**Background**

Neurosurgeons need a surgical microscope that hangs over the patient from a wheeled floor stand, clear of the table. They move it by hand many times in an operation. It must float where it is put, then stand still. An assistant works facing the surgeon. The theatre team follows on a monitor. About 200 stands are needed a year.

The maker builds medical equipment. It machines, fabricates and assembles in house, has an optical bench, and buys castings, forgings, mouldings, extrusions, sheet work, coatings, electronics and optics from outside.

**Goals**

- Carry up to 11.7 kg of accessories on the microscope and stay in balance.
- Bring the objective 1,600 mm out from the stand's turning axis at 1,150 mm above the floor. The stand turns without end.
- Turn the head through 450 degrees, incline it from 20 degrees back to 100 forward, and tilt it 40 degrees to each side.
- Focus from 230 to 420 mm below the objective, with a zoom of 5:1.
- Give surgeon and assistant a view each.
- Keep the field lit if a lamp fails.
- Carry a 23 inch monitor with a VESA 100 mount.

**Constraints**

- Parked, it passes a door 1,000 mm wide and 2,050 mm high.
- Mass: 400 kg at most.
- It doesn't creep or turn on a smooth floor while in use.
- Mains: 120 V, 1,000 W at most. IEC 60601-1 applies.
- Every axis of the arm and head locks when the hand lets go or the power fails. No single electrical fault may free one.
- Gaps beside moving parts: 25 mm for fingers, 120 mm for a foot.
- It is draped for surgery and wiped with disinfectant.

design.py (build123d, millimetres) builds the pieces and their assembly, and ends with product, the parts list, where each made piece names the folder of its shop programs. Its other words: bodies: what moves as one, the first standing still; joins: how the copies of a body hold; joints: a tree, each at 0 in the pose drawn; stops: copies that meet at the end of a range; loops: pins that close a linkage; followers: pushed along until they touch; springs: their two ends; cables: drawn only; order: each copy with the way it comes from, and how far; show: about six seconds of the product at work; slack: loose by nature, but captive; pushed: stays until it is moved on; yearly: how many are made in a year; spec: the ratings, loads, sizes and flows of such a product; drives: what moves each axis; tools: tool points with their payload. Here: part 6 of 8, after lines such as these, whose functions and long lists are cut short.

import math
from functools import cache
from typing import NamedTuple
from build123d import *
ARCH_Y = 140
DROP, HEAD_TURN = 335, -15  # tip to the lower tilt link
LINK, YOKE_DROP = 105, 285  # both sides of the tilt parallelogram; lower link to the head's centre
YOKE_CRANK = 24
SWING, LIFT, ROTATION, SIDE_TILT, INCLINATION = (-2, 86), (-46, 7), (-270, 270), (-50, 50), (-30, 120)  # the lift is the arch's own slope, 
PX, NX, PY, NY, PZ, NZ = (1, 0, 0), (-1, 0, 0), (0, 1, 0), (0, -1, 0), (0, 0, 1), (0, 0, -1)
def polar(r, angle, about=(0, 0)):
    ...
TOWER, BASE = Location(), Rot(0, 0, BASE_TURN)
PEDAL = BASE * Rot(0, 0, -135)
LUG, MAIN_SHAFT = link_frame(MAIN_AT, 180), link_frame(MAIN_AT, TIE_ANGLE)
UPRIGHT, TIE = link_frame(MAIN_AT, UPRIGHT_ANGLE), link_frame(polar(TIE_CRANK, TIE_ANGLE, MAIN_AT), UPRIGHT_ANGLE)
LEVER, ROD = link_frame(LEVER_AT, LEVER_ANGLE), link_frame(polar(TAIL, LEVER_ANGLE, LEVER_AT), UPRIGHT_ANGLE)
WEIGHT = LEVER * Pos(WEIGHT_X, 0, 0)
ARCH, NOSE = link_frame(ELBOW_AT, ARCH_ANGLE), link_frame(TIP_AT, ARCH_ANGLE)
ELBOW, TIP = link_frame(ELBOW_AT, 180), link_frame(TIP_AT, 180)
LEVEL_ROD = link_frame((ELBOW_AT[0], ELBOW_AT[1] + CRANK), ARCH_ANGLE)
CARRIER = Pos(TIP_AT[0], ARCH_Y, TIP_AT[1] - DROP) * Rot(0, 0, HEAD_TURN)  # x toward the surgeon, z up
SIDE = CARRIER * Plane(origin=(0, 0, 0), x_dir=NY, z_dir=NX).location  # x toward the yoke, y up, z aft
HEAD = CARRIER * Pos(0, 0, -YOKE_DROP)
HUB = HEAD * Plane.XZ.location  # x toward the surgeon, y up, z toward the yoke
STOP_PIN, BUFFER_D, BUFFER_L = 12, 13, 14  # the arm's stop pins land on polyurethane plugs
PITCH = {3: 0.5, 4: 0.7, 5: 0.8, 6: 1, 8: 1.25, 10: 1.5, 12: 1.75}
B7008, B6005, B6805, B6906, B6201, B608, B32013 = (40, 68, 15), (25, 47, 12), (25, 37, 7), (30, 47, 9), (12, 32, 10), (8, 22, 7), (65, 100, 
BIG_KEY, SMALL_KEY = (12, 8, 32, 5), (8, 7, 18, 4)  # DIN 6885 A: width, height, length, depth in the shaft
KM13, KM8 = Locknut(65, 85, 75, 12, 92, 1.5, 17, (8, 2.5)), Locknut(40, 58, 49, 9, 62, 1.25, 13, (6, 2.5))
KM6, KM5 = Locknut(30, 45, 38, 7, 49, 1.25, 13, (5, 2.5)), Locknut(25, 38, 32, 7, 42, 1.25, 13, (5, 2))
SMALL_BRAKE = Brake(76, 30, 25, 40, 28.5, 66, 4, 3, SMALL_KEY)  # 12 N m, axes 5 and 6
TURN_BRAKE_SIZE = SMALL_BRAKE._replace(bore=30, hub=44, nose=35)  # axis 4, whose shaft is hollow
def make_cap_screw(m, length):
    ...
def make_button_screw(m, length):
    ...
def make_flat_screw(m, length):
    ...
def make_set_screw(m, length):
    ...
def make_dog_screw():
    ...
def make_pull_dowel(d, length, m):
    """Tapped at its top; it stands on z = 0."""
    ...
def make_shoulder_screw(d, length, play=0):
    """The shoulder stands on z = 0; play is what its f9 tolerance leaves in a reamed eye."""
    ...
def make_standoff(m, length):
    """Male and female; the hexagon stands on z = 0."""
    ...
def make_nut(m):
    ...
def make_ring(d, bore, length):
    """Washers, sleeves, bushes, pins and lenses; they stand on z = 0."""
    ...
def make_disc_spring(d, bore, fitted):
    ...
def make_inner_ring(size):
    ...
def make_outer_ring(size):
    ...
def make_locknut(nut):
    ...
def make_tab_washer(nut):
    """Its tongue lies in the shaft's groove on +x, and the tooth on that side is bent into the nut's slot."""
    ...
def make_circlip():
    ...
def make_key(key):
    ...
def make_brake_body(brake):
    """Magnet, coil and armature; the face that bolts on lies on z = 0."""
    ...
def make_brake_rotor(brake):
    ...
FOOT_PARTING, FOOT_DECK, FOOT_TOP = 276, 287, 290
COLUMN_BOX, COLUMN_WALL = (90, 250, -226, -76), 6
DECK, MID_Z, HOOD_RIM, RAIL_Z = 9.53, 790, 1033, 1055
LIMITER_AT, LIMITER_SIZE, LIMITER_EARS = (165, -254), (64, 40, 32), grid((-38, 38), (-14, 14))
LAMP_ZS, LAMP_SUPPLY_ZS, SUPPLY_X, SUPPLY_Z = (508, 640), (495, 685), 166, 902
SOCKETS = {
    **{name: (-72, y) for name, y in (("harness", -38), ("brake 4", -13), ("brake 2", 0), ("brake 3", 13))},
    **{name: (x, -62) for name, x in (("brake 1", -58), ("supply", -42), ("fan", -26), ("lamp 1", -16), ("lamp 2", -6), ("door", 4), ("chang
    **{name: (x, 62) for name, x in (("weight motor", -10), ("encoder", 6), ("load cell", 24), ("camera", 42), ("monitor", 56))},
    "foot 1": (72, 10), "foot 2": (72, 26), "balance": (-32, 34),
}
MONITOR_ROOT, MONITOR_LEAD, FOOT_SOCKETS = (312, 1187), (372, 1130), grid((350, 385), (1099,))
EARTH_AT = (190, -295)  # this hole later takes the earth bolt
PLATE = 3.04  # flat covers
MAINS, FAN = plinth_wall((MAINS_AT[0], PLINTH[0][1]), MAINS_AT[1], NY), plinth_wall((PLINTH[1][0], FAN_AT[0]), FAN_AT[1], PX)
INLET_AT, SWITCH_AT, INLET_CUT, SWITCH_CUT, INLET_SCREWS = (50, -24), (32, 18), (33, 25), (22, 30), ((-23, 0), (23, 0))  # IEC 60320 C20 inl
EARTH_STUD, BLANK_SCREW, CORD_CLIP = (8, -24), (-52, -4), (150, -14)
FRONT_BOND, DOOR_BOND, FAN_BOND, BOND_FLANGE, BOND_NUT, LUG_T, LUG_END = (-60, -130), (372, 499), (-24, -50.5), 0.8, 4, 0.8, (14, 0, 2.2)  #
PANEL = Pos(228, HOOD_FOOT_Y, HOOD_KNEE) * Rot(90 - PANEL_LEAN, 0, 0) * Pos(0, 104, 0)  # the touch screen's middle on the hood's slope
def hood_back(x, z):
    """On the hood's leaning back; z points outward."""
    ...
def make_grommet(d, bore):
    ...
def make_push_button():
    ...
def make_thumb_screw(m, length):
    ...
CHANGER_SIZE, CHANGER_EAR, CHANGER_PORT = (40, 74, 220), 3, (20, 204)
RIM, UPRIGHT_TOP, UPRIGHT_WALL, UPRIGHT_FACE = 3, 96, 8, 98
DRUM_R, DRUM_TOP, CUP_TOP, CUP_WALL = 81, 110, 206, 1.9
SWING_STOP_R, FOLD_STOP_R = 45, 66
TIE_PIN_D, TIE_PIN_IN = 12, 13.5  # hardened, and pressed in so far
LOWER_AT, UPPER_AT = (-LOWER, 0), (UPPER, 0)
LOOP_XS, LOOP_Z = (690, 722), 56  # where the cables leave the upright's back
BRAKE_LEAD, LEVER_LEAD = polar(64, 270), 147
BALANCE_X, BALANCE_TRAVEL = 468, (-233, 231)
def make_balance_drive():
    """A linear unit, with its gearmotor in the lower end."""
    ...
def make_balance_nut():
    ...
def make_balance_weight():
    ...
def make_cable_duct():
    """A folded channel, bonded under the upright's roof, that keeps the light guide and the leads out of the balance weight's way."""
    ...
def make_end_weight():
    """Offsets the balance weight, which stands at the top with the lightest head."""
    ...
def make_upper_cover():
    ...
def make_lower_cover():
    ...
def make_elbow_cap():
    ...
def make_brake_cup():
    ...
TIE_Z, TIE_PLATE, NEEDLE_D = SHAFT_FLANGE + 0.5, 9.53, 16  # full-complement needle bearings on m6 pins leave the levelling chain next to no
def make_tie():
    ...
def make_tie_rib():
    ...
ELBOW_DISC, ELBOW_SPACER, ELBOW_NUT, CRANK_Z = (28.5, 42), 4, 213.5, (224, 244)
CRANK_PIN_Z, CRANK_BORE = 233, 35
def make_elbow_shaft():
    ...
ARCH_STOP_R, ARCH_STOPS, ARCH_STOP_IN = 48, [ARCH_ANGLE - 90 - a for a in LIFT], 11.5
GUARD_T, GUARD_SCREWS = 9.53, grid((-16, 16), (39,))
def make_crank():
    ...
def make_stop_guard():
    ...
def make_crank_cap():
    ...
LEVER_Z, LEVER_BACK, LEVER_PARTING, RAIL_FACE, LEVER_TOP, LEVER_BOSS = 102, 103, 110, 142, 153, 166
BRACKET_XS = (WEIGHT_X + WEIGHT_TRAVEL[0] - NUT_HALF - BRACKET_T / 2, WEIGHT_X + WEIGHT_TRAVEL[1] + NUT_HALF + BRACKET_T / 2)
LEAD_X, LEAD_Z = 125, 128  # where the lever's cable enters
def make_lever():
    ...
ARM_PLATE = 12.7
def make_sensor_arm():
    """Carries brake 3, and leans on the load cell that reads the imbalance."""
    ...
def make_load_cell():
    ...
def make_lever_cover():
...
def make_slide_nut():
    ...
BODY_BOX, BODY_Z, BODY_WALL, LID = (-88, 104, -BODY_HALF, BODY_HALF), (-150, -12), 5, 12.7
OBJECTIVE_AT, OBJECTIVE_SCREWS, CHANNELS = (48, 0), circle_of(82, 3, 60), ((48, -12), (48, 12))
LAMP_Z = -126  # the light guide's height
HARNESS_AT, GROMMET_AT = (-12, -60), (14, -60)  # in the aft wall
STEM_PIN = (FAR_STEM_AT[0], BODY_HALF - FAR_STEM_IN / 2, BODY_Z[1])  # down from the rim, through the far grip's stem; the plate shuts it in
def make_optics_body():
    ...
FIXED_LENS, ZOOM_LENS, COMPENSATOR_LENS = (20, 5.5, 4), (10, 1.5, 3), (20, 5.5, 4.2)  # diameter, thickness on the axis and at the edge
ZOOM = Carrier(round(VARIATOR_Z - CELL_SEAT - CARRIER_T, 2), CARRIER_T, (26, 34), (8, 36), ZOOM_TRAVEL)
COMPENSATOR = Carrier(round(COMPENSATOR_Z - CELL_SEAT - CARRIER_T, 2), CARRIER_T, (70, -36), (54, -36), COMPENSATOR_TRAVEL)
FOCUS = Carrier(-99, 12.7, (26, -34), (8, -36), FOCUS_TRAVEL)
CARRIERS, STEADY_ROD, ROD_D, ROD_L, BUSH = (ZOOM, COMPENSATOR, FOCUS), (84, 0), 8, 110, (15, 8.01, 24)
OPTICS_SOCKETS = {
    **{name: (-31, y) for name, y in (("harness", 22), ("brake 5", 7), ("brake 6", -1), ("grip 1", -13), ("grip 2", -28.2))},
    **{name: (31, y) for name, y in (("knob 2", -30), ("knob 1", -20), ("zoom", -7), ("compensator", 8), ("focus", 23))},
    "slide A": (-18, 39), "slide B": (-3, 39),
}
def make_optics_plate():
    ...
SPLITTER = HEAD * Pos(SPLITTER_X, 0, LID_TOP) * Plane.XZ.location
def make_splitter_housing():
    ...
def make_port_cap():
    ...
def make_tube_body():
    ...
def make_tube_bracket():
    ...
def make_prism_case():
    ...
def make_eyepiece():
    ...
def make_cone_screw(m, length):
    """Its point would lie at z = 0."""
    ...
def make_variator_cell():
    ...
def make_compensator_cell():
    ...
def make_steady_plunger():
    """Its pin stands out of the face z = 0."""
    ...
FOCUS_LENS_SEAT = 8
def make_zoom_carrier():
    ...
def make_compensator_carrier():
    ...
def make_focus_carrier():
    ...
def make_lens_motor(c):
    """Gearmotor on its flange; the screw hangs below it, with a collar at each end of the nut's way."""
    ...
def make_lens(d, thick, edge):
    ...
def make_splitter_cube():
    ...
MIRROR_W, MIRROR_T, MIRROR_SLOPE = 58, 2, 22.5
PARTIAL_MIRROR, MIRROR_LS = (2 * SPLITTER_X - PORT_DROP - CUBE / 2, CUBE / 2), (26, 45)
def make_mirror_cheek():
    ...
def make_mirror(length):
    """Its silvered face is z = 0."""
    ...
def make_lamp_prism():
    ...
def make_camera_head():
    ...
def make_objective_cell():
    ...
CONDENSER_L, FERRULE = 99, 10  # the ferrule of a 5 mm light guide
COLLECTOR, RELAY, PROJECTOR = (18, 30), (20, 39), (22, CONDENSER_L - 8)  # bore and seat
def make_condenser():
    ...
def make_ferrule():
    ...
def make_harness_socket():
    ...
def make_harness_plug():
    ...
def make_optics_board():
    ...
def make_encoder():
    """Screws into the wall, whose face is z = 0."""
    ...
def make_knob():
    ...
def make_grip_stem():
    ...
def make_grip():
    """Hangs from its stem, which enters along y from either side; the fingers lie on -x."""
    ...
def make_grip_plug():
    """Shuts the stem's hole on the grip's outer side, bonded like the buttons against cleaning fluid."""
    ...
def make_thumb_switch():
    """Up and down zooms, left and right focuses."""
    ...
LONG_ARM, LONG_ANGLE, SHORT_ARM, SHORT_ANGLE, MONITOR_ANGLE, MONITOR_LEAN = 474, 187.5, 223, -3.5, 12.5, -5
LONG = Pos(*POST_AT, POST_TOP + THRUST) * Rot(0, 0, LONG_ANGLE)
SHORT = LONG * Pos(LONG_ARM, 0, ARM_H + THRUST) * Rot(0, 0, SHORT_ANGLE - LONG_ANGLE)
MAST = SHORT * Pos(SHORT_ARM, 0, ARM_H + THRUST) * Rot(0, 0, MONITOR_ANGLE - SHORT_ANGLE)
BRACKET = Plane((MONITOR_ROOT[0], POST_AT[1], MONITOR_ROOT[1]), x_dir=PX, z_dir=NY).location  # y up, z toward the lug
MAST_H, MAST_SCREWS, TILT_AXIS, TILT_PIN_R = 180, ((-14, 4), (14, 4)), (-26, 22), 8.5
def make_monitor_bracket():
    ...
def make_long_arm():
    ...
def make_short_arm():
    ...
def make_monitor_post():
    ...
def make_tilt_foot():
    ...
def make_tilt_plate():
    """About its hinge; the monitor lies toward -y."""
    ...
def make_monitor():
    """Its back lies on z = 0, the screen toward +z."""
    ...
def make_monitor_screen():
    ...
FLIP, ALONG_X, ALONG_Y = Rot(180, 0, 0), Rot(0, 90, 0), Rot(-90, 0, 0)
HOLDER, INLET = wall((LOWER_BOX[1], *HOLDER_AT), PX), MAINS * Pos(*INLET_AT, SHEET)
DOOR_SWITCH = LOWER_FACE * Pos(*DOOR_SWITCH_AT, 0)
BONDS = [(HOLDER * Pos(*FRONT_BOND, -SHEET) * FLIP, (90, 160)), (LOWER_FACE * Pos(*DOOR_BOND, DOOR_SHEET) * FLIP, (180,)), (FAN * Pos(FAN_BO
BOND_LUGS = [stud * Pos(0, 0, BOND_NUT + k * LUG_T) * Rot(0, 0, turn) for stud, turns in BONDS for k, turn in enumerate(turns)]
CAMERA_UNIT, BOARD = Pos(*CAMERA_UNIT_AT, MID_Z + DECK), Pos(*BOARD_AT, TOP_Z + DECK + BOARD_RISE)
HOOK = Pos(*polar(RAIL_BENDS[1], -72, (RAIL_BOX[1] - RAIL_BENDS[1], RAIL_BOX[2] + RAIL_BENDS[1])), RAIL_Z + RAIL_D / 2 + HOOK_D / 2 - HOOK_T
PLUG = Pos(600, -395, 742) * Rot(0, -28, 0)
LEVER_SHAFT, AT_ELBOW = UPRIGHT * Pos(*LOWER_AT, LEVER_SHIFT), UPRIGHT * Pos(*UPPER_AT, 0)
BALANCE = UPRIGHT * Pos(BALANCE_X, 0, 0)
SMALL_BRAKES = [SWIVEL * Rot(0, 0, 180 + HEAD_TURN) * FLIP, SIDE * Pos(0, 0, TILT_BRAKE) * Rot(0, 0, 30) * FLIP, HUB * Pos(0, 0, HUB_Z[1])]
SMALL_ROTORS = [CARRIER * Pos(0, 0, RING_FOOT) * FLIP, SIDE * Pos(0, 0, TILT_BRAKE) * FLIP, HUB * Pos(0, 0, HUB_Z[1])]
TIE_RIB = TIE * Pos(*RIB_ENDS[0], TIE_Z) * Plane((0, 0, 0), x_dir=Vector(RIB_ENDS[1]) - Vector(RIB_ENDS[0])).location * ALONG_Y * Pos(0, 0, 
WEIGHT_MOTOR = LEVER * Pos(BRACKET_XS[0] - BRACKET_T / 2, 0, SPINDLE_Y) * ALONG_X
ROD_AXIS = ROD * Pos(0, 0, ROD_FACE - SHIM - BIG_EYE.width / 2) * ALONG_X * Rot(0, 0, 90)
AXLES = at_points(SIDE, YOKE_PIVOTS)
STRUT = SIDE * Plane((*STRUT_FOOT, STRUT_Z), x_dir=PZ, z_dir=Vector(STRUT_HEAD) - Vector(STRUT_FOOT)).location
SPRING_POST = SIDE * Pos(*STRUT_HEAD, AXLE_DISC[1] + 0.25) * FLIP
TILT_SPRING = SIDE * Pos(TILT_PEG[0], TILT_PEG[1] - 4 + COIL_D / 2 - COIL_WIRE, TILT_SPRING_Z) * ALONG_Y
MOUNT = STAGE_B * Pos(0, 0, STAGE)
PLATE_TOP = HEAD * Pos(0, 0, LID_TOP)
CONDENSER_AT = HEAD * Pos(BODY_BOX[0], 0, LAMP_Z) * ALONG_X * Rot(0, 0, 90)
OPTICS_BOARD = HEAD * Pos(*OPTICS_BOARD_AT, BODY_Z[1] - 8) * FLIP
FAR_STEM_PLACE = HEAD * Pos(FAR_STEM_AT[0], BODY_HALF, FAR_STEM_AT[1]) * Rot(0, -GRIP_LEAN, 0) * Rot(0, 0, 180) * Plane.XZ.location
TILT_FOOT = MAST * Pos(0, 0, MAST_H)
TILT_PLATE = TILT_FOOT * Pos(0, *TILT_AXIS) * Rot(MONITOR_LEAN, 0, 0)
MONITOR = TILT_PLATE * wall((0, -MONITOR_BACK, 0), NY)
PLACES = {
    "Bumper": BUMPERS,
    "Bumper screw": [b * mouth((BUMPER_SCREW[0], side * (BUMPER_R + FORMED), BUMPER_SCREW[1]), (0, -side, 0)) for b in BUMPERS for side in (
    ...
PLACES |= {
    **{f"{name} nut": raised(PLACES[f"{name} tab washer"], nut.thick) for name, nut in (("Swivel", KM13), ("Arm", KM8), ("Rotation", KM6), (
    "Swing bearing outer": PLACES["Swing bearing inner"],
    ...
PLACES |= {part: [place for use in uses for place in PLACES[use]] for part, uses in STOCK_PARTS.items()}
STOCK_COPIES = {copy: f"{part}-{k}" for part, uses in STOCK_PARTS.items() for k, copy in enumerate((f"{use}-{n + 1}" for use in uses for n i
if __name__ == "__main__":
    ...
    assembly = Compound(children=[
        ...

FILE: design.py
        *[place * make_locknut(KM8) for place in PLACES["Arm nut"]],  # Arm nut
        *[place * make_tab_washer(KM8) for place in PLACES["Arm tab washer"]],  # Arm tab washer
        UPRIGHT * Pos(0, 0, CUP_TOP) * FLIP * make_brake_cup(),  # Brake cup-1
        UPRIGHT * Pos(0, 0, RIM - PLATE) * make_upper_cover(),  # Upper cover-1
        UPRIGHT * Pos(0, 0, RIM - PLATE) * make_lower_cover(),  # Lower cover-1
        *[place * make_flat_screw(3, 10) for place in PLACES["Upright cover screw"]],  # Upright cover screw
        *[place * make_thumb_screw(8, 8) for place in PLACES["Upright knob"]],  # Upright knob
        UPRIGHT * make_balance_drive(),  # Balance drive-1
        UPRIGHT * make_cable_duct(),  # Cable duct-1
        BALANCE * make_balance_nut(),  # Balance nut-1
        *[place * make_flat_screw(5, 20) for place in PLACES["Flat screw M5x20"]],  # Flat screw M5x20
        BALANCE * make_balance_weight(),  # Balance weight-1
        *[place * make_cap_screw(4, 20) for place in PLACES["Balance weight screw"]],  # Balance weight screw
        UPRIGHT * Pos(*LOWER_AT, 0) * make_end_weight(),  # End weight-1
        *[place * make_cap_screw(12, 50) for place in PLACES["End weight screw"]],  # End weight screw
        AT_ELBOW * Pos(0, 0, RIM - PLATE) * FLIP * make_elbow_cap(),  # Elbow cap-1
        TIE * Pos(0, 0, TIE_Z) * make_tie(),  # Tie-1
        TIE_RIB * make_tie_rib(),  # Tie rib-1
        *[place * make_ring(NEEDLE_D, TIE_PIN_D + 0.01, 10) for place in PLACES["Tie bush"]],  # Tie bush
        *[place * make_pull_dowel(12, 24, 6) for place in PLACES["Tie pin"]],  # Tie pin
        *[place * make_ring(18, 6.4, 1.6) for place in PLACES["Tie washer"]],  # Tie washer
        *[place * make_button_screw(6, 10) for place in PLACES["Tie screw"]],  # Tie screw
        ELBOW * make_elbow_shaft(),  # Elbow shaft-1
        *[place * make_inner_ring(B7008) for place in PLACES["Elbow bearing inner"]],  # Elbow bearing inner
        *[place * make_outer_ring(B7008) for place in PLACES["Elbow bearing outer"]],  # Elbow bearing outer
        ELBOW * Pos(0, 0, UPRIGHT_FACE) * make_ring(48, 40.1, 4),  # Elbow spacer-1
        *[place * make_inner_ring(B7008) for place in PLACES["Arch bearing inner"]],  # Arch bearing inner
        *[place * make_outer_ring(B7008) for place in PLACES["Arch bearing outer"]],  # Arch bearing outer
        ELBOW * make_crank(),  # Crank-1
        ELBOW * Pos(0, 0, CRANK_Z[1]) * make_crank_cap(),  # Crank cap-1
        ELBOW * Pos(-27.5, 0, CRANK_PIN_Z) * ALONG_X * make_ring(8, 0, 55),  # Crank pin-1
        ELBOW * Pos(0, ARCH_STOP_R, CRANK_Z[0] + ARCH_STOP_IN - 35) * make_ring(STOP_PIN, 0, 35),  # Arch stop-1
        ELBOW * Pos(0, 0, CRANK_Z[0] - GUARD_T) * make_stop_guard(),  # Stop guard-1
        LEVER * make_lever(),  # Lever-1
        *[place * make_inner_ring(B7008) for place in PLACES["Lever bearing inner"]],  # Lever bearing inner
        *[place * make_outer_ring(B7008) for place in PLACES["Lever bearing outer"]],  # Lever bearing outer
        LEVER * Pos(-FOLD_STOP_R, 0, LEVER_BACK - 18) * make_ring(STOP_PIN, 0, 35),  # Lift stop-1
        LEVER * Pos(0, 0, LEVER_BOSS - ARM_PLATE) * make_sensor_arm(),  # Sensor arm-1
        LEVER * Pos(0, 0, LEVER_BOSS) * make_load_cell(),  # Load cell-1
        *[place * make_cap_screw(8, 35) for place in PLACES["Load cell screw"]],  # Load cell screw
        LEVER * make_lever_cover(),  # Lever cover-1
        *[place * make_trim_post() for place in PLACES["Trim post"]],  # Trim post
        *[place * make_cap_screw(10, 55) for place in PLACES["Trim post screw"]],  # Trim post screw
        *[place * make_trim_plate() for place in PLACES["Trim plate"]],  # Trim plate
        *[place * make_short_trim_plate() for place in PLACES["Short trim plate"]],  # Short trim plate
        *[place * make_nut(12) for place in PLACES["Trim nut"]],  # Trim nut
        *[place * make_screw_bracket() for place in PLACES["Screw bracket"]],  # Screw bracket
        *[place * make_flat_screw(5, 12) for place in PLACES["Flat screw M5x12"]],  # Flat screw M5x12
        WEIGHT_MOTOR * make_weight_motor(),  # Weight motor-1
        WEIGHT * make_weight_nut(),  # Weight nut-1
        *[place * make_flat_screw(4, 20) for place in PLACES["Weight motor screw"]],  # Weight motor screw
        WEIGHT_MOTOR * Pos(0, 0, BRACKET_XS[1] - BRACKET_XS[0]) * make_ring(20.04, 12.05, 12.7),  # Screw bush-1
        *[place * make_guide_rail(BIG_GUIDE) for place in PLACES["Weight rail"]],  # Weight rail
        *[place * make_guide_block(BIG_GUIDE) for place in PLACES["Weight block"]],  # Weight block
        *[place * make_cap_screw(4, 20) for place in PLACES["Weight rail screw"]],  # Weight rail screw
        WEIGHT * make_weight_carriage(),  # Weight carriage-1
        WEIGHT * make_weight_ring(),  # Weight ring-1
        WEIGHT * make_weight_cap(),  # Weight cap-1
        WEIGHT * Pos(0, 0, DISC_SEAT) * make_weight_disc(),  # Weight disc-1
        *[place * make_cap_screw(4, 25) for place in PLACES["Carriage screw"]],  # Carriage screw
        *[place * make_cap_screw(5, 30) for place in PLACES["Weight nut screw"]],  # Weight nut screw
        *[place * make_cap_screw(12, 120) for place in PLACES["Weight bolt"]],  # Weight bolt
        WEIGHT * make_trim_weight(),  # Trim weight-1
        *[place * make_cap_screw(8, 60) for place in PLACES["Trim screw"]],  # Trim screw
        ROD_AXIS * Pos(0, 0, BIG_EYE.floor) * make_rear_rod(),  # Rear rod-1
        *[place * make_big_eye() for place in PLACES["Big eye"]],  # Big eye
        *[place * make_big_cap() for place in PLACES["Big cap"]],  # Big cap
        ROD_AXIS * make_rod_sleeve(),  # Rod sleeve-1
        ROD_AXIS * make_rod_collar(),  # Rod collar-1
        *[place * make_set_screw(5, 8) for place in PLACES["Sleeve screw"]],  # Sleeve screw
        *[place * make_inner_ring(B6201) for place in PLACES["Rod bearing inner"]],  # Rod bearing inner
        *[place * make_outer_ring(B6201) for place in PLACES["Rod bearing outer"]],  # Rod bearing outer
        *[place * make_ring(17, 12.1, 3) for place in PLACES["Rod spacer"]],  # Rod spacer
        *[place * make_shoulder_screw(12, 40) for place in PLACES["Rod pin"]],  # Rod pin
        *[place * make_ring(18, 12.1, 1) for place in PLACES["Rod washer"]],  # Rod washer
        *[place * make_ring(18, 12.1, 2) for place in PLACES["Rod shim"]],  # Rod shim
        LEVEL_ROD * Pos(SMALL_EYE.floor, 0, CRANK_Z[1] + SHIM + SMALL_EYE.width / 2) * ALONG_X * make_levelling_rod(),  # Levelling rod-1
        *[place * make_small_eye() for place in PLACES["Small eye"]],  # Small eye
        *[place * make_small_cap() for place in PLACES["Small cap"]],  # Small cap
        *[place * make_inner_ring(B608) for place in PLACES["Levelling bearing inner"]],  # Levelling bearing inner
        *[place * make_outer_ring(B608) for place in PLACES["Levelling bearing outer"]],  # Levelling bearing outer
        *[place * make_ring(12, 8.1, 4) for place in PLACES["Levelling spacer"]],  # Levelling spacer
        *[place * make_shoulder_screw(8, 25) for place in PLACES["Levelling pin"]],  # Levelling pin
        *[place * make_ring(12, 8.1, 0.5) for place in PLACES["Levelling washer"]],  # Levelling washer
        *[place * make_ring(12, 8.1, 2) for place in PLACES["Levelling shim"]],  # Levelling shim
        ARCH * make_tail(),  # Tail-1
        ARCH * make_arch(),  # Arch-1
        NOSE * make_nose(),  # Nose-1
        *[place * make_dog_screw() for place in PLACES["Socket screw"]],  # Socket screw
        *[place * make_ring(6, 0, 50) for place in PLACES["Tip keeper"]],  # Tip keeper
        NOSE * make_tip_pin(),  # Tip pin-1
        TIP * make_tip_block(),  # Tip block-1
        TIP * Pos(0, 0, BLOCK_Z[1]) * make_tip_cap(),  # Tip cap-1
        *[place * make_inner_ring(B6005) for place in PLACES["Tip bearing inner"]],  # Tip bearing inner
        *[place * make_outer_ring(B6005) for place in PLACES["Tip bearing outer"]],  # Tip bearing outer
        TIP * Pos(0, 0, BLOCK_Z[0] + B6005[2]) * make_ring(31, 25.1, TIP_NUT - BLOCK_Z[0] - 2 * B6005[2]),  # Tip sleeve-1
        *[place * make_locknut(KM5) for place in PLACES["Head nut"]],  # Head nut
        *[place * make_tab_washer(KM5) for place in PLACES["Head tab washer"]],  # Head tab washer
        SWIVEL * make_swivel_ring(),  # Swivel ring-1
        *[place * make_cap_screw(8, 25) for place in PLACES["Ring screw"]],  # Ring screw
        *[place * make_inner_ring(B6906) for place in PLACES["Rotation bearing inner"]],  # Rotation bearing inner
        *[place * make_outer_ring(B6906) for place in PLACES["Rotation bearing outer"]],  # Rotation bearing outer
        *[place * make_locknut(KM6) for place in PLACES["Rotation nut"]],  # Rotation nut
        *[place * make_tab_washer(KM6) for place in PLACES["Rotation tab washer"]],  # Rotation tab washer
        *[place * make_circlip() for place in PLACES["Rotation circlip"]],  # Rotation circlip
        SWIVEL * Pos(0, 0, B6906[2]) * make_ring(35, 30.1, RING_BEARING - B6906[2]),  # Rotation sleeve-1
        SWIVEL * Pos(0, 0, RING_NUT - RING_SHIM) * make_ring(35, 30.1, RING_SHIM),  # Rotation shim-1
        SMALL_BRAKES[0] * make_brake_body(TURN_BRAKE_SIZE),  # Rotation brake-1
        SMALL_ROTORS[0] * make_brake_rotor(TURN_BRAKE_SIZE),  # Rotation brake rotor-1
        *[place * make_brake_body(SMALL_BRAKE) for place in PLACES["Head brake"]],  # Head brake
        *[place * make_brake_rotor(SMALL_BRAKE) for place in PLACES["Head brake rotor"]],  # Head brake rotor
        *[place * make_key(SMALL_KEY) for place in PLACES["Head key"]],  # Head key
        *[place * make_button_screw(4, 40) for place in PLACES["Head brake screw"]],  # Head brake screw
        *[place * make_cap_screw(4, 40) for place in PLACES["Stop screw"]],  # Stop screw
        SMALL_BRAKES[0] * Pos(TURN_STOP_R, 0, SMALL_BRAKE.length) * make_ring(10, 4.2, 3),  # Stop sleeve-1
        CARRIER * make_rotation_shaft(),  # Rotation shaft-1
        *[place * make_cap_screw(5, 16) for place in PLACES["Rotation shaft screw"]],  # Rotation shaft screw
        CARRIER * Pos(0, 0, TURN_FLANGE + 0.05) * make_stop_ring(),  # Stop ring-1
        CARRIER * Pos(TURN_STOP_R, 0, TURN_FLANGE - 5) * make_ring(6, 0, 16),  # Stop dowel-1
        CARRIER * Pos(0, 0, TURN_BRAKE - TURN_SPACER) * make_ring(40, 30.1, 3),  # Rotation spacer-1
        SIDE * make_housing(),  # Housing-1
        CARRIER * Pos(0, 0, HOUSING_TOP) * Rot(0, 0, -90) * make_skirt(),  # Skirt-1
        SIDE * Pos(0, 0, HOUSING_Z[0]) * make_tilt_cover(),  # Tilt cover-1
        *[place * make_button_screw(3, 12) for place in PLACES["Button screw M3x12"]],  # Button screw M3x12
        *[place * make_button_screw(6, 8) for place in PLACES["Housing plug"]],  # Housing plug
        SIDE * make_tilt_shaft(),  # Tilt shaft-1
        *[place * make_inner_ring(B6805) for place in PLACES["Tilt bearing inner"]],  # Tilt bearing inner
        *[place * make_outer_ring(B6805) for place in PLACES["Tilt bearing outer"]],  # Tilt bearing outer
        SIDE * make_lower_link(),  # Lower link-1
        SIDE * Pos(0, LINK, 0) * make_upper_link(),  # Upper link-1
        *[place * make_ring(6, 0, 55) for place in PLACES["Link pin"]],  # Link pin
        SIDE * Pos(TILT_STOP_R, 0, LINK_Z[0] - 7) * make_ring(6, 0, 18),  # Tilt stop-1
        *[place * make_inner_ring(B6201) for place in PLACES["Link bearing inner"]],  # Link bearing inner
        *[place * make_outer_ring(B6201) for place in PLACES["Link bearing outer"]],  # Link bearing outer
        *[place * make_shoulder_screw(12, 12) for place in PLACES["Link screw"]],  # Link screw
        *[place * make_ring(18, 12.1, 0.5) for place in PLACES["Link washer"]],  # Link washer
        *[place * make_ring(18, 12.1, 2) for place in PLACES["Link shim"]],  # Link shim
        SIDE * make_yoke(),  # Yoke-1
        SIDE * Pos(0, 0, YOKE_Z[1]) * make_yoke_cover(),  # Yoke cover-1
        AXLES[0] * make_upper_axle(),  # Upper axle-1
        AXLES[1] * make_lower_axle(),  # Lower axle-1

        *[place * make_inner_ring(B6805) for place in PLACES["Yoke bearing inner"]],  # Yoke bearing inner
        *[place * make_outer_ring(B6805) for place in PLACES["Yoke bearing outer"]],  # Yoke bearing outer
        *[place * make_ring(29, 25.1, 2) for place in PLACES["Axle shim"]],  # Axle shim
        AXLES[0] * Pos(YOKE_CRANK, 0, AXLE_DISC[1] + 0.25) * make_yoke_rod(),  # Yoke rod-1
        *[place * make_ring(10.03, 8.03, 12.7) for place in PLACES["Yoke bush"]],  # Yoke bush
        *[place * make_pull_dowel(8, 24, 5) for place in PLACES["Yoke pin"]],  # Yoke pin
        *[place * make_ring(15, 5.3, 1.2) for place in PLACES["Yoke washer"]],  # Yoke washer
        *[place * make_button_screw(5, 8) for place in PLACES["Yoke pin screw"]],  # Yoke pin screw
        *[place * make_shoulder_screw(8, 20) for place in PLACES["Spring post"]],  # Spring post
        SPRING_POST * make_ring(12, 8.1, 9),  # Spring spacer-1
        SIDE * Pos(*STRUT_FOOT, STRUT_BOSS - 17) * make_ring(8, 0, 30),  # Spring pin-1
        SIDE * Pos(*TILT_PEG, AXLE_DISC[1] + 0.25) * make_ring(8, 0, 30),  # Tilt peg-1
        TILT_SPRING * make_tilt_spring(),  # Tilt spring-1
        SIDE * Pos(TILT_PEG[0] - TILT_HOOK_T / 2, 0, TILT_SPRING_Z) * Plane.YZ.location * make_tilt_hook(),  # Tilt hook-1
        *[place * make_flat_screw(5, 80) for place in PLACES["Tilt screw"]],  # Tilt screw
        STRUT * make_balance_spring(),  # Balance spring-1
        STRUT * make_balance_spring_rod(),  # Balance spring rod-1
        HUB * make_head_arm(),  # Head arm-1
        HUB * Pos(ARM_PIN, -20, LINK) * ALONG_Y * make_ring(6, 0, 40),  # Head arm pin-1
        *[place * make_inner_ring(B6805) for place in PLACES["Inclination bearing inner"]],  # Inclination bearing inner
        *[place * make_outer_ring(B6805) for place in PLACES["Inclination bearing outer"]],  # Inclination bearing outer
        HUB * make_inclination_shaft(),  # Inclination shaft-1
        HUB * Pos(*polar(HUB_STOP_R, HUB_STOP_AT), HUB_Z[0] - 9) * make_ring(5, 0, 14),  # Inclination stop-1
        HUB * make_hub_cover(),  # Hub cover-1
        *[place * make_cap_screw(4, 45) for place in PLACES["Hub screw"]],  # Hub screw
        STAGE_A * Pos(0, 0, -SLIDE_PLATE) * make_slide_bed(),  # Slide bed-1
        STAGE_B * Pos(0, 0, -SLIDE_PLATE) * make_cross_slide(),  # Cross slide-1
        MOUNT * make_mount_plate(),  # Mount plate-1
        *[place * make_guide_rail(SMALL_GUIDE) for place in PLACES["Slide rail"]],  # Slide rail
        *[place * make_guide_block(SMALL_GUIDE) for place in PLACES["Slide block"]],  # Slide block
        *[place * make_cap_screw(4, 8) for place in PLACES["Slide rail screw"]],  # Slide rail screw
        *[place * make_slide_motor() for place in PLACES["Slide motor"]],  # Slide motor
        *[place * make_slide_nut() for place in PLACES["Slide nut"]],  # Slide nut
        *[place * make_cap_screw(3, 16) for place in PLACES["Slide motor screw"]],  # Slide motor screw
        *[place * make_flat_screw(3, 10) for place in PLACES["Slide screw"]],  # Slide screw
        *[place * make_flat_screw(5, 16) for place in PLACES["Mount screw"]],  # Mount screw
        HEAD * make_optics_body(),  # Optics body-1
        HEAD * make_optics_plate(),  # Optics plate-1
        *[place * make_cap_screw(4, 16) for place in PLACES["Optics plate screw"]],  # Optics plate screw
        SPLITTER * make_splitter_housing(),  # Splitter housing-1
        *[place * make_cap_screw(4, 16) for place in PLACES["Cap screw M4x16"]],  # Cap screw M4x16
        *[place * make_port_cap() for place in PLACES["Port cap"]],  # Port cap
        *[place * make_tube_body() for place in PLACES["Tube body"]],  # Tube body
        *[place * make_tube_bracket() for place in PLACES["Tube bracket"]],  # Tube bracket
        *[place * make_prism_case() for place in PLACES["Prism case"]],  # Prism case
        *[place * make_eyepiece() for place in PLACES["Eyepiece"]],  # Eyepiece
        *[place * make_cone_screw(4, 20) for place in PLACES["Tube screw"]],  # Tube screw
        *[place * make_ring(3, 0, 10) for place in PLACES["Tube pin"]],  # Tube pin
        *[place * make_grommet(8, 4) for place in PLACES["Video grommet"]],  # Video grommet
        *[place * make_grommet(16, 12) for place in PLACES["Lead grommet"]],  # Lead grommet
        *[place * make_harness_socket() for place in PLACES["Harness socket"]],  # Harness socket
        *[place * make_harness_plug() for place in PLACES["Harness plug"]],  # Harness plug
        *[place * make_ring(ROD_D, 0, ROD_L) for place in PLACES["Guide rod"]],  # Guide rod
        *[place * make_ring(*BUSH) for place in PLACES["Carrier bush"]],  # Carrier bush
        HEAD * make_zoom_carrier(),  # Zoom carrier-1
        HEAD * make_compensator_carrier(),  # Compensator carrier-1
        HEAD * make_focus_carrier(),  # Focus carrier-1
        HEAD * Pos(*ZOOM.screw, 0) * make_lens_motor(ZOOM),  # Zoom motor-1
        HEAD * Pos(*ZOOM.screw, ZOOM.z) * make_ring(9.95, 5.1, ZOOM.thick),  # Zoom nut-1
        HEAD * Pos(*COMPENSATOR.screw, 0) * make_lens_motor(COMPENSATOR),  # Compensator motor-1
        HEAD * Pos(*COMPENSATOR.screw, COMPENSATOR.z) * make_ring(9.95, 5.1, COMPENSATOR.thick),  # Compensator nut-1
        HEAD * Pos(*FOCUS.screw, 0) * make_lens_motor(FOCUS),  # Focus motor-1
        HEAD * Pos(*FOCUS.screw, FOCUS.z) * make_ring(9.95, 5.1, FOCUS.thick),  # Focus nut-1
        *[place * make_cap_screw(3, 8) for place in PLACES["Cap screw M3x8"]],  # Cap screw M3x8
        *[place * make_lens(*FIXED_LENS) for place in PLACES["Fixed lens"]],  # Fixed lens
        *[place * make_variator_cell() for place in PLACES["Variator cell"]],  # Variator cell
        *[place * make_compensator_cell() for place in PLACES["Compensator cell"]],  # Compensator cell
        *[place * make_steady_plunger() for place in PLACES["Steady plunger"]],  # Steady plunger
        *[place * make_ring(1, 0, 4.5) for place in PLACES["Steady pin"]],  # Steady pin
        *[place * make_lens(*ZOOM_LENS) for place in PLACES["Zoom lens"]],  # Zoom lens
        *[place * make_lens(*COMPENSATOR_LENS) for place in PLACES["Compensator lens"]],  # Compensator lens
        HEAD * Pos(*OBJECTIVE_AT, FOCUS.z + FOCUS.thick - FOCUS_LENS_SEAT) * make_lens(50, 8, 5),  # Focus lens-1
        HEAD * Pos(*OBJECTIVE_AT, BODY_Z[0]) * make_objective_cell(),  # Objective cell-1
        HEAD * Pos(*OBJECTIVE_AT, BODY_Z[0] - 4) * make_lens(70, 4, 12),  # Front lens-1
        *[place * make_flat_screw(3, 16) for place in PLACES["Objective screw"]],  # Objective screw
        *[place * make_splitter_cube() for place in PLACES["Splitter cube"]],  # Splitter cube
        *[place * make_mirror_cheek() for place in PLACES["Mirror cheek"]],  # Mirror cheek
        *[place * make_cap_screw(3, 16) for place in PLACES["Cheek screw"]],  # Cheek screw
        *[place * make_mirror(MIRROR_LS[0]) for place in PLACES["Folding mirror"]],  # Folding mirror
        PLATE_TOP * Pos(PARTIAL_MIRROR[0], 0, PARTIAL_MIRROR[1]) * Rot(0, MIRROR_SLOPE, 0) * make_mirror(MIRROR_LS[1]),  # Partial mirror-1
        PLATE_TOP * make_camera_head(),  # Camera head-1
        CONDENSER_AT * make_condenser(),  # Condenser-1
        CONDENSER_AT * make_ferrule(),  # Light guide ferrule-1
        *[place * make_thumb_screw(4, 10) for place in PLACES["Ferrule screw"]],  # Ferrule screw
        CONDENSER_AT * Pos(0, 0, COLLECTOR[1]) * make_lens(COLLECTOR[0] - 0.1, 8.2, 2),  # Collector lens-1
        CONDENSER_AT * Pos(0, 0, RELAY[1]) * make_lens(RELAY[0] - 0.1, 5, 3.2),  # Relay lens-1
        CONDENSER_AT * Pos(0, 0, PROJECTOR[1]) * make_lens(PROJECTOR[0] - 0.1, 6, 3.3),  # Condenser lens-1
        HEAD * Pos(BODY_BOX[0] + CONDENSER_L, 0, LAMP_Z) * make_lamp_prism(),  # Lamp prism-1
        OPTICS_BOARD * make_optics_board(),  # Optics board-1
        *[place * make_standoff(3, 8) for place in PLACES["Optics board spacer"]],  # Optics board spacer
        *[place * make_encoder() for place in PLACES["Encoder"]],  # Encoder
        *[place * make_knob() for place in PLACES["Knob"]],  # Knob
        FAR_STEM_PLACE * make_grip_stem(),  # Grip stem-1
        HEAD * Pos(STEM_PIN) * Pos(0, 0, -36) * make_ring(5, 0, 36),  # Stem pin-1
        *[place * make_grip() for place in PLACES["Grip"]],  # Grip
        *[place * make_cap_screw(5, 25) for place in PLACES["Grip screw"]],  # Grip screw
        *[place * make_grip_plug() for place in PLACES["Grip plug"]],  # Grip plug
        *[place * make_push_button() for place in PLACES["Grip button"]],  # Grip button
        *[place * make_thumb_switch() for place in PLACES["Thumb switch"]],  # Thumb switch
        BRACKET * make_monitor_bracket(),  # Monitor bracket-1
        LONG * make_long_arm(),  # Long arm-1
        SHORT * make_short_arm(),  # Short arm-1
        MAST * make_monitor_post(),  # Monitor post-1
        *[place * make_shoulder_screw(16, 50) for place in PLACES["Root pivot"]],  # Root pivot
        *[place * make_shoulder_screw(16, 25) for place in PLACES["Monitor pivot"]],  # Monitor pivot
        *[place * make_ring(34, 16.2, 2) for place in PLACES["Thrust washer"]],  # Thrust washer
        *[place * make_ring(18.04, 16.03, 20) for place in PLACES["Monitor bush"]],  # Monitor bush
        *[place * make_disc_spring(31.5, 16.3, 2) for place in PLACES["Monitor spring"]],  # Monitor spring
        *[place * make_ring(8, 0, 28) for place in PLACES["Monitor stop"]],  # Monitor stop
        TILT_FOOT * make_tilt_foot(),  # Tilt foot-1
        TILT_PLATE * make_tilt_plate(),  # Tilt plate-1
        TILT_FOOT * Pos(-20, TILT_AXIS[0], TILT_AXIS[1] + TILT_PIN_R) * ALONG_X * make_ring(4, 0, 40),  # Tilt pin-1
        *[place * make_cap_screw(6, 20) for place in PLACES["Tilt foot screw"]],  # Tilt foot screw
        MONITOR * make_monitor(),  # Monitor-1
        MONITOR * make_monitor_screen(),  # Monitor screen-1
        *[place * make_cap_screw(4, 10) for place in PLACES["VESA screw"]],  # VESA screw
    ])


def copies(*names):
    """The copies' names; a name without a number stands for all of them."""
    return [STOCK_COPIES.get(copy, copy) for name in names for copy in ([name] if "-" in name else [f"{name}-{k + 1}" for k in range(len(PLACES.get(name, [name])))])]


def some(name, first, last):
    return [f"{name}-{k}" for k in range(first, last + 1)]


def spot(frame, *point):
    return [round(v, 3) for v in (frame * Pos(*point)).position] if point else spot(frame, 0, 0, 0)


def along(frame, axis=PZ):
    return [round(b - a, 6) for a, b in zip(frame.position, (frame * Pos(axis)).position)]


def thread(male, d, start, end, at=(0, 0), pitch=None):
    return {"male": male, "d": d, "pitch": pitch or PITCH[d], "from": [*at, start], "to": [*at, end]}


def joined(how, first, second):
    """Joins copy to copy, or all of the first to one."""
    first, second = (copies(*([names] if isinstance(names, str) else names)) for names in (first, second))
    return [[a, second[k * len(second) // len(first)], how] for k, a in enumerate(first)]


def put(way, travel, *names):
    """One step for each name, from one side."""
    return [{"put": [name] if name[0] == "@" else copies(*name.split(" + ")), "from": list(way), "travel": travel} for name in names]


def led(path, *names):
    """One step for each name, by several straight moves (way, length) from its place outward."""
    return [{"put": [name] if name[0] == "@" else copies(*name.split(" + ")), "path": [[v * length for v in way] for way, length in path]} for name in names]


def driven(travel, *names):
    """Screws, nuts and the like, each along its own axis."""
    ways = {}
    for copy in copies(*names):
        name, number = copy.rsplit("-", 1)
        ways.setdefault((name, *along(PLACES[name][int(number) - 1])), []).append(copy)
    return [{"put": group, "from": way, "travel": travel} for (_, *way), group in ways.items()]


def uncovered(block_copy, shift, *names):
    """Rail screws that go in while the rail's block is pushed along."""
    return [{**step, "aside": {block_copy: shift}} for step in driven(30, *names)]


def group(name, first, *steps):
    return [{"group": name, "steps": [{"put": copies(*first.split(" + "))}, *[step for some_steps in steps for step in some_steps]]}]


def bond(k):
    """An earth stud and what is on it, from the sheet inward."""
    first = sum(len(turns) for _, turns in BONDS[:k - 1])
    return [f"Bonding stud-{k}", f"Bonding nut-{k}", *some("Bonding lug", first + 1, first + len(BONDS[k - 1][1])), f"Bonding washer-{k}", f"Bonding nut-{k + len(BONDS)}"]


def bearing(name, number):
    return f"{name} inner-{number} + {name} outer-{number}"


def hinge(name, on, moves, frame, axis=PZ, **words):
    return {"name": name, "type": "hinge", "on": on, "moves": moves, "at": spot(frame), "axis": along(frame, axis), **words}


def slide(name, on, moves, frame, axis, travel=None):
    return {**hinge(name, on, moves, frame, axis), "type": "slide", **({"range": list(travel)} if travel else {})}


def loop(first, second, frame):
    return {"between": [first, second], "at": spot(frame), "axis": along(frame)}


def stops(joint, limits, first, *others):
    """What the first copy meets: one other, or one at each limit."""
    return [{"joint": joint, "at": limit, "between": [first, others[k % len(others)]]} for k, limit in enumerate(limits)]


WHITE, GREY, BLACK, DARK, COAL = "#ebe9e2 paint", "#c9c9c6 paint", "#141416 paint", "#3c404a paint", "#22242a paint"
SILVER, RED, BLUE = "#c3c7cf paint", "#c81e1e paint", "#1e9be0 paint"
CAST, ALLOY, SHEET_ALLOY = "aluminium A356", "aluminium 6061-T6", "aluminium 5052-H32"
STEEL, SHAFT_STEEL, SHEET_STEEL = "mild steel S235", "steel C45", "steel DC01"
GAS_SPRING = "gas spring 8/22, stroke 60, 205 between its eyes, 500 N, with a valve to set the force"
LINEAR_UNIT = f"lead screw actuator in a 30 mm profile: gearmotor 24 V 8 W 14:1 with encoder and end switches, Tr8x2, stroke {BALANCE_TRAVEL[1] - BALANCE_TRAVEL[0]}"
LENS_DRIVE = "lead screw actuator: gearmotor 24 V 2 W 19:1 with potentiometer, M5, stroke {:g}"
KNOB_UNIT = "rotary encoder with detents and knob 26, M12 x 1"
PLUNGER_UNIT = "spring plunger M3 x 12 with pin and locking patch, steel, 1.5 to 4 N, drawn half pressed in"
LENS_SLIDES = dict(zip(("Zoom", "Compensator", "Focus"), CARRIERS))
AFT, FORE, TO_YOKE, FROM_YOKE, SIDEWAYS = along(SIDE), along(SIDE, NZ), along(HUB), along(HUB, NZ), along(PEDAL, PY)


def via(body, frame, *points):
    return [(body, spot(frame, *p)) for p in points]


def headings(points):
    """At each point a cable runs along the mean of the two spans that meet there."""
    spans = [(Vector(b) - Vector(a)).normalized() for (_, a), (_, b) in zip(points, points[1:])]
    return [(a + b).normalized() for a, b in zip(spans[:1] + spans, spans + spans[-1:])]


def cable(d, *points, finish="black rubber"):
    return {"d": d, "finish": finish, "through": [[body, at, [round(v, 4) for v in way]] for (body, at), way in zip(points, headings(points))]}


def alongside(points, side, gap=5):
    """The way of a lead that is tied to another, starting on one side of it."""
    side, moved = Vector(side), []
    for (body, at), way in zip(points, headings(points)):
        side = (side - way * side.dot(way)).normalized()
        moved.append((body, [round(v, 3) for v in Vector(at) + side * gap]))
    return moved


def tower(*points):
    return via("tower", TOWER, *points)


def head(*points):
    return via("optics", HEAD, *points)


def socket(name):
    return via("tower", BOARD, (*SOCKETS[name], 6), (*SOCKETS[name], 24))


def optics_socket(name):
    return via("optics", OPTICS_BOARD, (*OPTICS_SOCKETS[name], 20), (*OPTICS_SOCKETS[name], 7))


def down_the_tower(name, x, y, *heights):
    """From the controller through the cable ways of both decks."""
    return [*socket(name), *via("tower", BOARD, (SOCKETS[name][0] - 12, SOCKETS[name][1], 33)), *tower((x + 16, -285, 1088), *[(x, y, z) for z in (1060, 1030, 810, 780, *heights)])]


def into_upright(angle, x, r=61):
    """From the hood through the lug's window to the axis of its drum. From there a lead swings with the upright, half the range to each side of its slackest place, along the slot beside the main shaft."""
    fast = polar(30, angle - sum(SWING) / 2 - 4)
    return [*tower((x, -215, 1112), (x - 12, -170, 1118), (x - 60, -136, 1120)), *via("tower", LUG, (-40, 20 + polar(r, angle)[1] / 3, -140), (*fast, -128)),
            *via("upright", LUG, *[(*polar(out, angle), z) for out, z in ((r - 15, -70), (r - 1, -40), (r, -6), (r, 4))])]


def elbow_loop(k):
    return [*via("upright", UPRIGHT, (LOOP_XS[k] + 14, 150, LOOP_Z + 22)), *via("arch", ARCH, (-150 + 36 * k, -112 + 22 * k, ARCH_Y - 12), (-158 + 40 * k, -36, ARCH_Y))]


def to_tip(k):
    """Light guide (0) and harness (1): along the duct in the upright, over the elbow, and through the arch."""
    side, x, z = 2 * k - 1, LOOP_XS[k], 44 + 20 * k
    return [
        *via("upright", UPRIGHT, (34 + 8 * k, -54, 26 + 6 * k), (72 + 12 * k, -28, 37), (78 + 14 * k, 14, 38 + 2 * k), (104, 43, 42 + 12 * k), (160, 46, z), (400, 43, z), (x - 90, 42, z), (x - 22, 42, LOOP_Z + 5 * side), (x, 52, LOOP_Z), (x + 5, 70, LOOP_Z)),
        *elbow_loop(k),
        *via("arch", ARCH, (-118 - 4 * k, 40 + 14 * k, ARCH_Y + 7 * side), (-20, 82, ARCH_Y + 7 * side), (*TAIL_MOUTH, ARCH_Y + 7 * side), *[(*polar(ARCH_R, 90 + a, ARCH_CENTRE), ARCH_Y + 7 * side) for a in (7.5, 0, -7.5)]),
        *via("arch", NOSE, (*NOSE_MOUTH, ARCH_Y + 7 * side), (-50, 74, ARCH_Y + 6 * side), (-2, 10, ARCH_Y + 4.3 * side)),
    ]


def through_axis_4(x, z):
    return [*via("tip", SWIVEL * Rot(0, 0, HEAD_TURN), (-z, -x, RING_H + 3)), *via("housing", SIDE, (x, RING_FOOT, z), (x, HOUSING_TOP - 4, z))]


def tilt_loop(guide, u=0, v=0):
    """Two bows from the housing to the yoke, the light guide's and the leads': 250 long or more, where the side tilt needs 191."""
    (x, y), bow = HOUSING_LEAD, ((-32, 118, 140), (-34, 66, 168), (0, 40, 160), (38, 60, 144)) if guide else ((-6, 146, 146), (0, 108, 184), (22, 82, 174), (44, 74, 148))
    first, *others = [(a + u, b + v, z) for a, b, z in bow]
    return [*via("housing", SIDE, (x + u - 6 * guide, y + v, 92), first), *via("yoke", SIDE, *others)]


def down_the_yoke(u, v):
    """From the housing over a loop into the yoke, and under its gas spring to the lower end; u and v place a lead in the bundle."""
    x, y = HOUSING_LEAD
    return [
        *via("housing", SIDE, (x + u, y + v, 26), (x + u, y + v, 50)), *(tilt_loop(True) if u > 0 else tilt_loop(False, u + 2.5, v + 1.5)),
        *via("yoke", SIDE, *[(YOKE_IN[0] + along_x, YOKE_IN[1] - u, YOKE_IN[2] + v) for along_x in (-6, 8)], (140, 34 - u, 136 + v), (188 - u, -30, 131 + v / 2), (202 - u, -120, 129 + v / 3),
             (197 - u, -162, 129 + v / 3), (181 - u, -200, 132 + v / 2), (166 - u, -238, 134 + v), *[(YOKE_OUT[0] - back - 0.7 * u, YOKE_OUT[1] + back - 0.7 * u, YOKE_OUT[2] + v) for back in (9, 0)]),
    ]


def head_loop(side=None, gap=0):
    """The light guide's loop under the yoke, or that of a lead tied beside it: 590 long or more, since at full inclination it must reach round the yoke's foot and over the head."""
    guide = via("yoke", HEAD, (-178, -200, -140), (-232, -158, -204), (-290, -84, -196))
    return alongside(guide, along(HEAD, side), gap) if side else guide


def to_lever(across, up):
    """One of four leads in a bundle, from the hood down the upright and over a loop into the lever."""
    u, z = 2 * across, 2 * up
    return [
        *tower((250, -226 + u, 1108 + z)), *into_upright(21 + u, 190 + z, 61 + z), *via("upright", UPRIGHT, (-40, -48 + u, 30 + z), (-150, u - 25, 34 + z), (-290, u + 8, 52 + z), (-350, 36 + u, 60 + z), (-404, 62 + u, 60 + z), (-446, 57 + u, 60 + z)),
        *via("upright", UPRIGHT, *[(*polar(r, LEVER_LEAD + turn, polar(-u, LEVER_LEAD + 90, LOWER_AT)), high + z) for r, turn, high in ((72, 0, 60), (92, 0, 60), (170, -12, 72))]),
        *via("lever", LEVER, (100 + u, 160, 112 + z), (LEAD_X + u, 64, LEAD_Z + z), (LEAD_X + u, 40, LEAD_Z + z), (122 + u, 39 + z, 146), (120 + u, 39 + z, 174)),
    ]


def into_head(angle, name):
    """Through the grommet in the aft wall, to a socket of the optics board."""
    y, z = polar(3.5, angle, GROMMET_AT)
    return [*head(*[(BODY_BOX[0] + x, y, z) for x in (-16, 0, 10)], (-62, y, z + 4)), *optics_socket(name)]


def to_lug(k, body="tower"):
    return via(body, BOND_LUGS[k] * Pos(LUG_END), (12, 0, 2), (0, 0, 0))


def cord():
    """From the inlet through its clip and up to the hook, five turns, and the plug."""
    x, y, top = HOOK.position.X, HOOK.position.Y + 7, HOOK.position.Z - 81  # the middle of the hook's cradle
    turns = []
    for k, (wide, low, lean) in enumerate(((62, 235, -30), (95, 275, 10), (48, 205, -12), (80, 255, -8), (120, 285, 28))):
        out, high = polar(18.5, 215 + 27.5 * k, (y, top))
        turns += [(x - 12, out, high - 1), (x + 12, out, high - 1), (x + wide * 0.8 + lean / 3, out + 18, high - low * 0.5), (x + lean, out + 30, high - low), (x - wide + lean / 3, out + 18, high - low * 0.5)]
    clip = via("tower", MAINS * Pos(CORD_CLIP[0] - 12, CORD_CLIP[1], 6), (-14, -58, 22), (0, -20, 0), (0, 0, 0), (0, 20, 0))
    return [*via("tower", INLET, (0, 0, 45), (8, -12, 75), (42, -44, 68)), *clip, *tower((342, -368, 440), (325, -400, 620), (x - 80, y + 4, top - 125), *turns, (x - 12, y, top - 9), (x + 12, y, top - 9), (x + 75, y + 34, top - 85)),
            *via("plug", PLUG, (0, 0, 100), (0, 0, 70), (0, 0, 60))]


def to_monitor(side):
    """Power (-1) and video (1): through the hood's grommet, along the monitor's arm, and up its post into a slack loop behind the monitor."""
    s = 2.5 * side
    return [
        *via("tower", hood_back(*MONITOR_LEAD), *[(s + 0.5, 0, z) for z in (-24, 0, 24)]), *tower((410 - s, 16 + s, 1165), (440 - s, 24 + s, 1260)),
        *via("long arm", LONG, (50, -34, s), (150, -33, 16 + s), (LONG_ARM / 2, -33, 16 + s), (LONG_ARM - 110, -34, 16 + s), (LONG_ARM - 20, -56, 30 + s)), *via("short arm", SHORT, (30, 48, 16 + s), (95, 33, 22 + s), (SHORT_ARM - 40, 36, 20 + s)),
        *via("mast", MAST, *[(x - s, y, z) for x, y, z in ((0, 38, 20), (0, 36, 110))], (-38, 30, 160 - s), (-70 + s, 16, 115), (-80 + 2 * s, -6, 62)),
        *via("monitor", MONITOR, *[(-122.5 + 5 * s, y, z) for y, z in ((-125, -26), (-88, -14), (-85, 6))]),
    ]


ARCH_CENTRE = polar(ARCH_R, ARCH_BEND - 90, TAIL_MOUTH)
LIMITER_TOP = Pos(*LIMITER_AT, FOOT_DECK + LIMITER_SIZE[2])
CAMERA_UNIT_TOP, EARTH = MID_Z + DECK + 108, "#8fb43c rubber"

# Rails. Mains, 120 V, 15 A: inlet, two-pole breaker, soft-start relay (17 A peak at switch-on), isolating transformer; from there 230 V to both lamp supplies (1.7 A, one at a time) and to the 24 V supply.
#   24 V, 12.5 A, from that supply to the controller's J1, and on through eight fuses; 5 V, 0.3 A, from each board's regulator. Earth runs from the inlet to its stud, on to the foot's bolt,
#   and from there by ring lugs to welded studs, masked from the coat, on the lower front, the lamp door and the fan plate; the other covers bite through their paint by serrated washers.
# Controller: F1, 5 A, and relay K1 feed arm brakes 1 to 3 (1.1 A each), on Q1 to Q3 by J2 to J4. F2, 2 A, and K2 feed head brakes 4 to 6 (0.5 A each), on Q4 by J5 and the harness, J6.
#   F3, 3.15 A, and K3 feed the weight motor (1.3 A, 2.6 A peak) on U3 by J7 and the balance motor (0.35 A) on U4 by J8, with its encoder; the weight's encoder and end switches are on J9, the load cell on J10.
#   F4, 1.25 A: the optics board, by J6. F5, 2.5 A: monitor, J11. F6, 1.25 A: camera unit, J12. F7, 1.25 A: fan, J13; lamp changer, J14; door switch, J15; through it the lamps' enables, on Q5 and Q6 by J16 and J17.
#   F8, 1.25 A: touch screen, J18; its two buttons, J19; foot switch sockets, J20 and J21; the regulator. Screen, changer, foot switch and optics board share one RS-485 pair.
# Optics board: slide, zoom, compensator and focus motors (0.15 A each) with their potentiometers on U2 to U6 by J2 to J6; brakes 5 and 6 on J7 and J8; grips on J9 and J10; knobs on J11 and J12.
# Video runs in one coax from the camera head, which it also powers, to the camera unit, and in another to the monitor. The changer sends one lamp's light, dimmed, into one fibre guide.
# There is no stop button; all that could hurt is hold-to-run, in two channels. A grip button's first pole feeds the brakes' gates and relay coils; its second tells the controller, which earths the coils.
#   So one short, one failed transistor or one welded contact frees no brake, and each is read back. K3 closes only while the panel's balance button is held.
# The harness unplugs at the head, and its plug passes every hole on its way; the other leads get their plug housings after they are drawn in. The foot switch itself is left out
CABLES = [
    cable(9, *cord(), finish="#f0501e rubber"),
    cable(6, *via("tower", INLET, (-8, 0, -24), (-14, 10, -42)), *via("tower", MAINS, (*SWITCH_AT[:1], SWITCH_AT[1] - 8, -44), (SWITCH_AT[0], SWITCH_AT[1] - 6, -25))),
    cable(3, *via("tower", INLET, (0, -6, -24), (-22, -4, -40)), *via("tower", MAINS, (*EARTH_STUD, -22), (*EARTH_STUD, -13)), finish=EARTH),
    cable(3, *via("tower", MAINS, (*EARTH_STUD, -13), (EARTH_STUD[0] - 8, EARTH_STUD[1], -34)), *tower((198, -286, 304), (EARTH_AT[0] + 2, EARTH_AT[1] + 2, FOOT_DECK + 9)), finish=EARTH),
    cable(3, *tower((EARTH_AT[0] + 3, EARTH_AT[1], FOOT_DECK + 9), (230, -280, 296), (340, -296, 310), (400, -288, 360), (436, -256, 402)), *to_lug(0), finish=EARTH),
    cable(3, *to_lug(1)[::-1], *tower((430, -282, 428), (376, -292, 404), (332, -298, 432), (326, -306, 482)), *to_lug(2, "door"), finish=EARTH),  # the door's strap hangs in a loop
    cable(3, *tower((EARTH_AT[0], EARTH_AT[1] + 3, FOOT_DECK + 9), (235, -272, 294), (340, -288, 296), (410, -280, 300), (452, -230, 300), (455, -110, 296)), *tower((462, -80, 280)), *to_lug(3), finish=EARTH),
    cable(7, *via("tower", MAINS, (SWITCH_AT[0], SWITCH_AT[1] + 8, -25), (SWITCH_AT[0] - 10, SWITCH_AT[1] + 8, -50)), *via("tower", LIMITER_TOP, (-6, -4, 26), (-20, 0, 0))),

    cable(7, *via("tower", LIMITER_TOP, (20, 6, 0), (36, 6, 16)), *tower((250, -258, 336), (276, -264, 342), (290, -256, 345))),
    cable(6, *tower((300, -240, 374), (280, -246, 404), (256, -254, 432), (235, -256, 440))),
    cable(6, *tower((312, -250, 374), (284, -270, 410), (245, -276, 480), (244, -276, 590), (244, -264, 620), (235, -254, 634))),
    cable(6, *tower((325, -256, 374), (292, -288, 412), (245, -294, 480), (244, -294, 760), (243, -284, 802), (232, -252, 830), (208, -244, 836))),
    *[cable(6, *tower((235, -262, z + 24), (250, -264, (z + lamp + 74) / 2), (262, -248, lamp + 50), (262, COLUMN_BOX[2], lamp + 50))) for z, lamp in zip(LAMP_SUPPLY_ZS, LAMP_ZS)],
    cable(6, *socket("supply"), *tower((310, -280, 1104), (276, -276, 1086), (256, -274, 1050), (238, -258, 992), (208, -244, 975))),
    cable(4, *down_the_tower("brake 1", 228, -298, 600), *tower((232, -296, 440), (250, -280, 402), (266, -200, 392), (266, -110, 384), (250, -60, 350), (140, -40, 340), (74, -14, 340))),
    *[cable(3, *down_the_tower(f"lamp {k}", x, -298, z + 76), *tower((x, -294, z + 58), (x, COLUMN_BOX[2] - 58, z + 52))) for k, (x, z) in enumerate(zip((204, 198), LAMP_SUPPLY_ZS), 1)],
    cable(3, *down_the_tower("door", 211, -298, 650), *via("tower", DOOR_SWITCH, (-26, 10, -10), (-14, 0, -5))),
    cable(3, *down_the_tower("fan", 280, -296), *tower((330, -292, 768), (426, -262, 758), (440, -200, 690), (442, -130, 450), (444, -118, 392), (452, -66, 372), (452, -47, 366))),
    cable(4, *down_the_tower("changer", 280, -288), *tower((330, -272, 770), (396, -196, 768), (408, -168, 748), (408, -165, LAMP_ZS[0] + CHANGER_SIZE[2]))),
    cable(5, *socket("panel"), *tower((400, -268, 1112), (340, -244, 1136)), *via("tower", PANEL, (74, -20, -44), (60, -20, -21))),
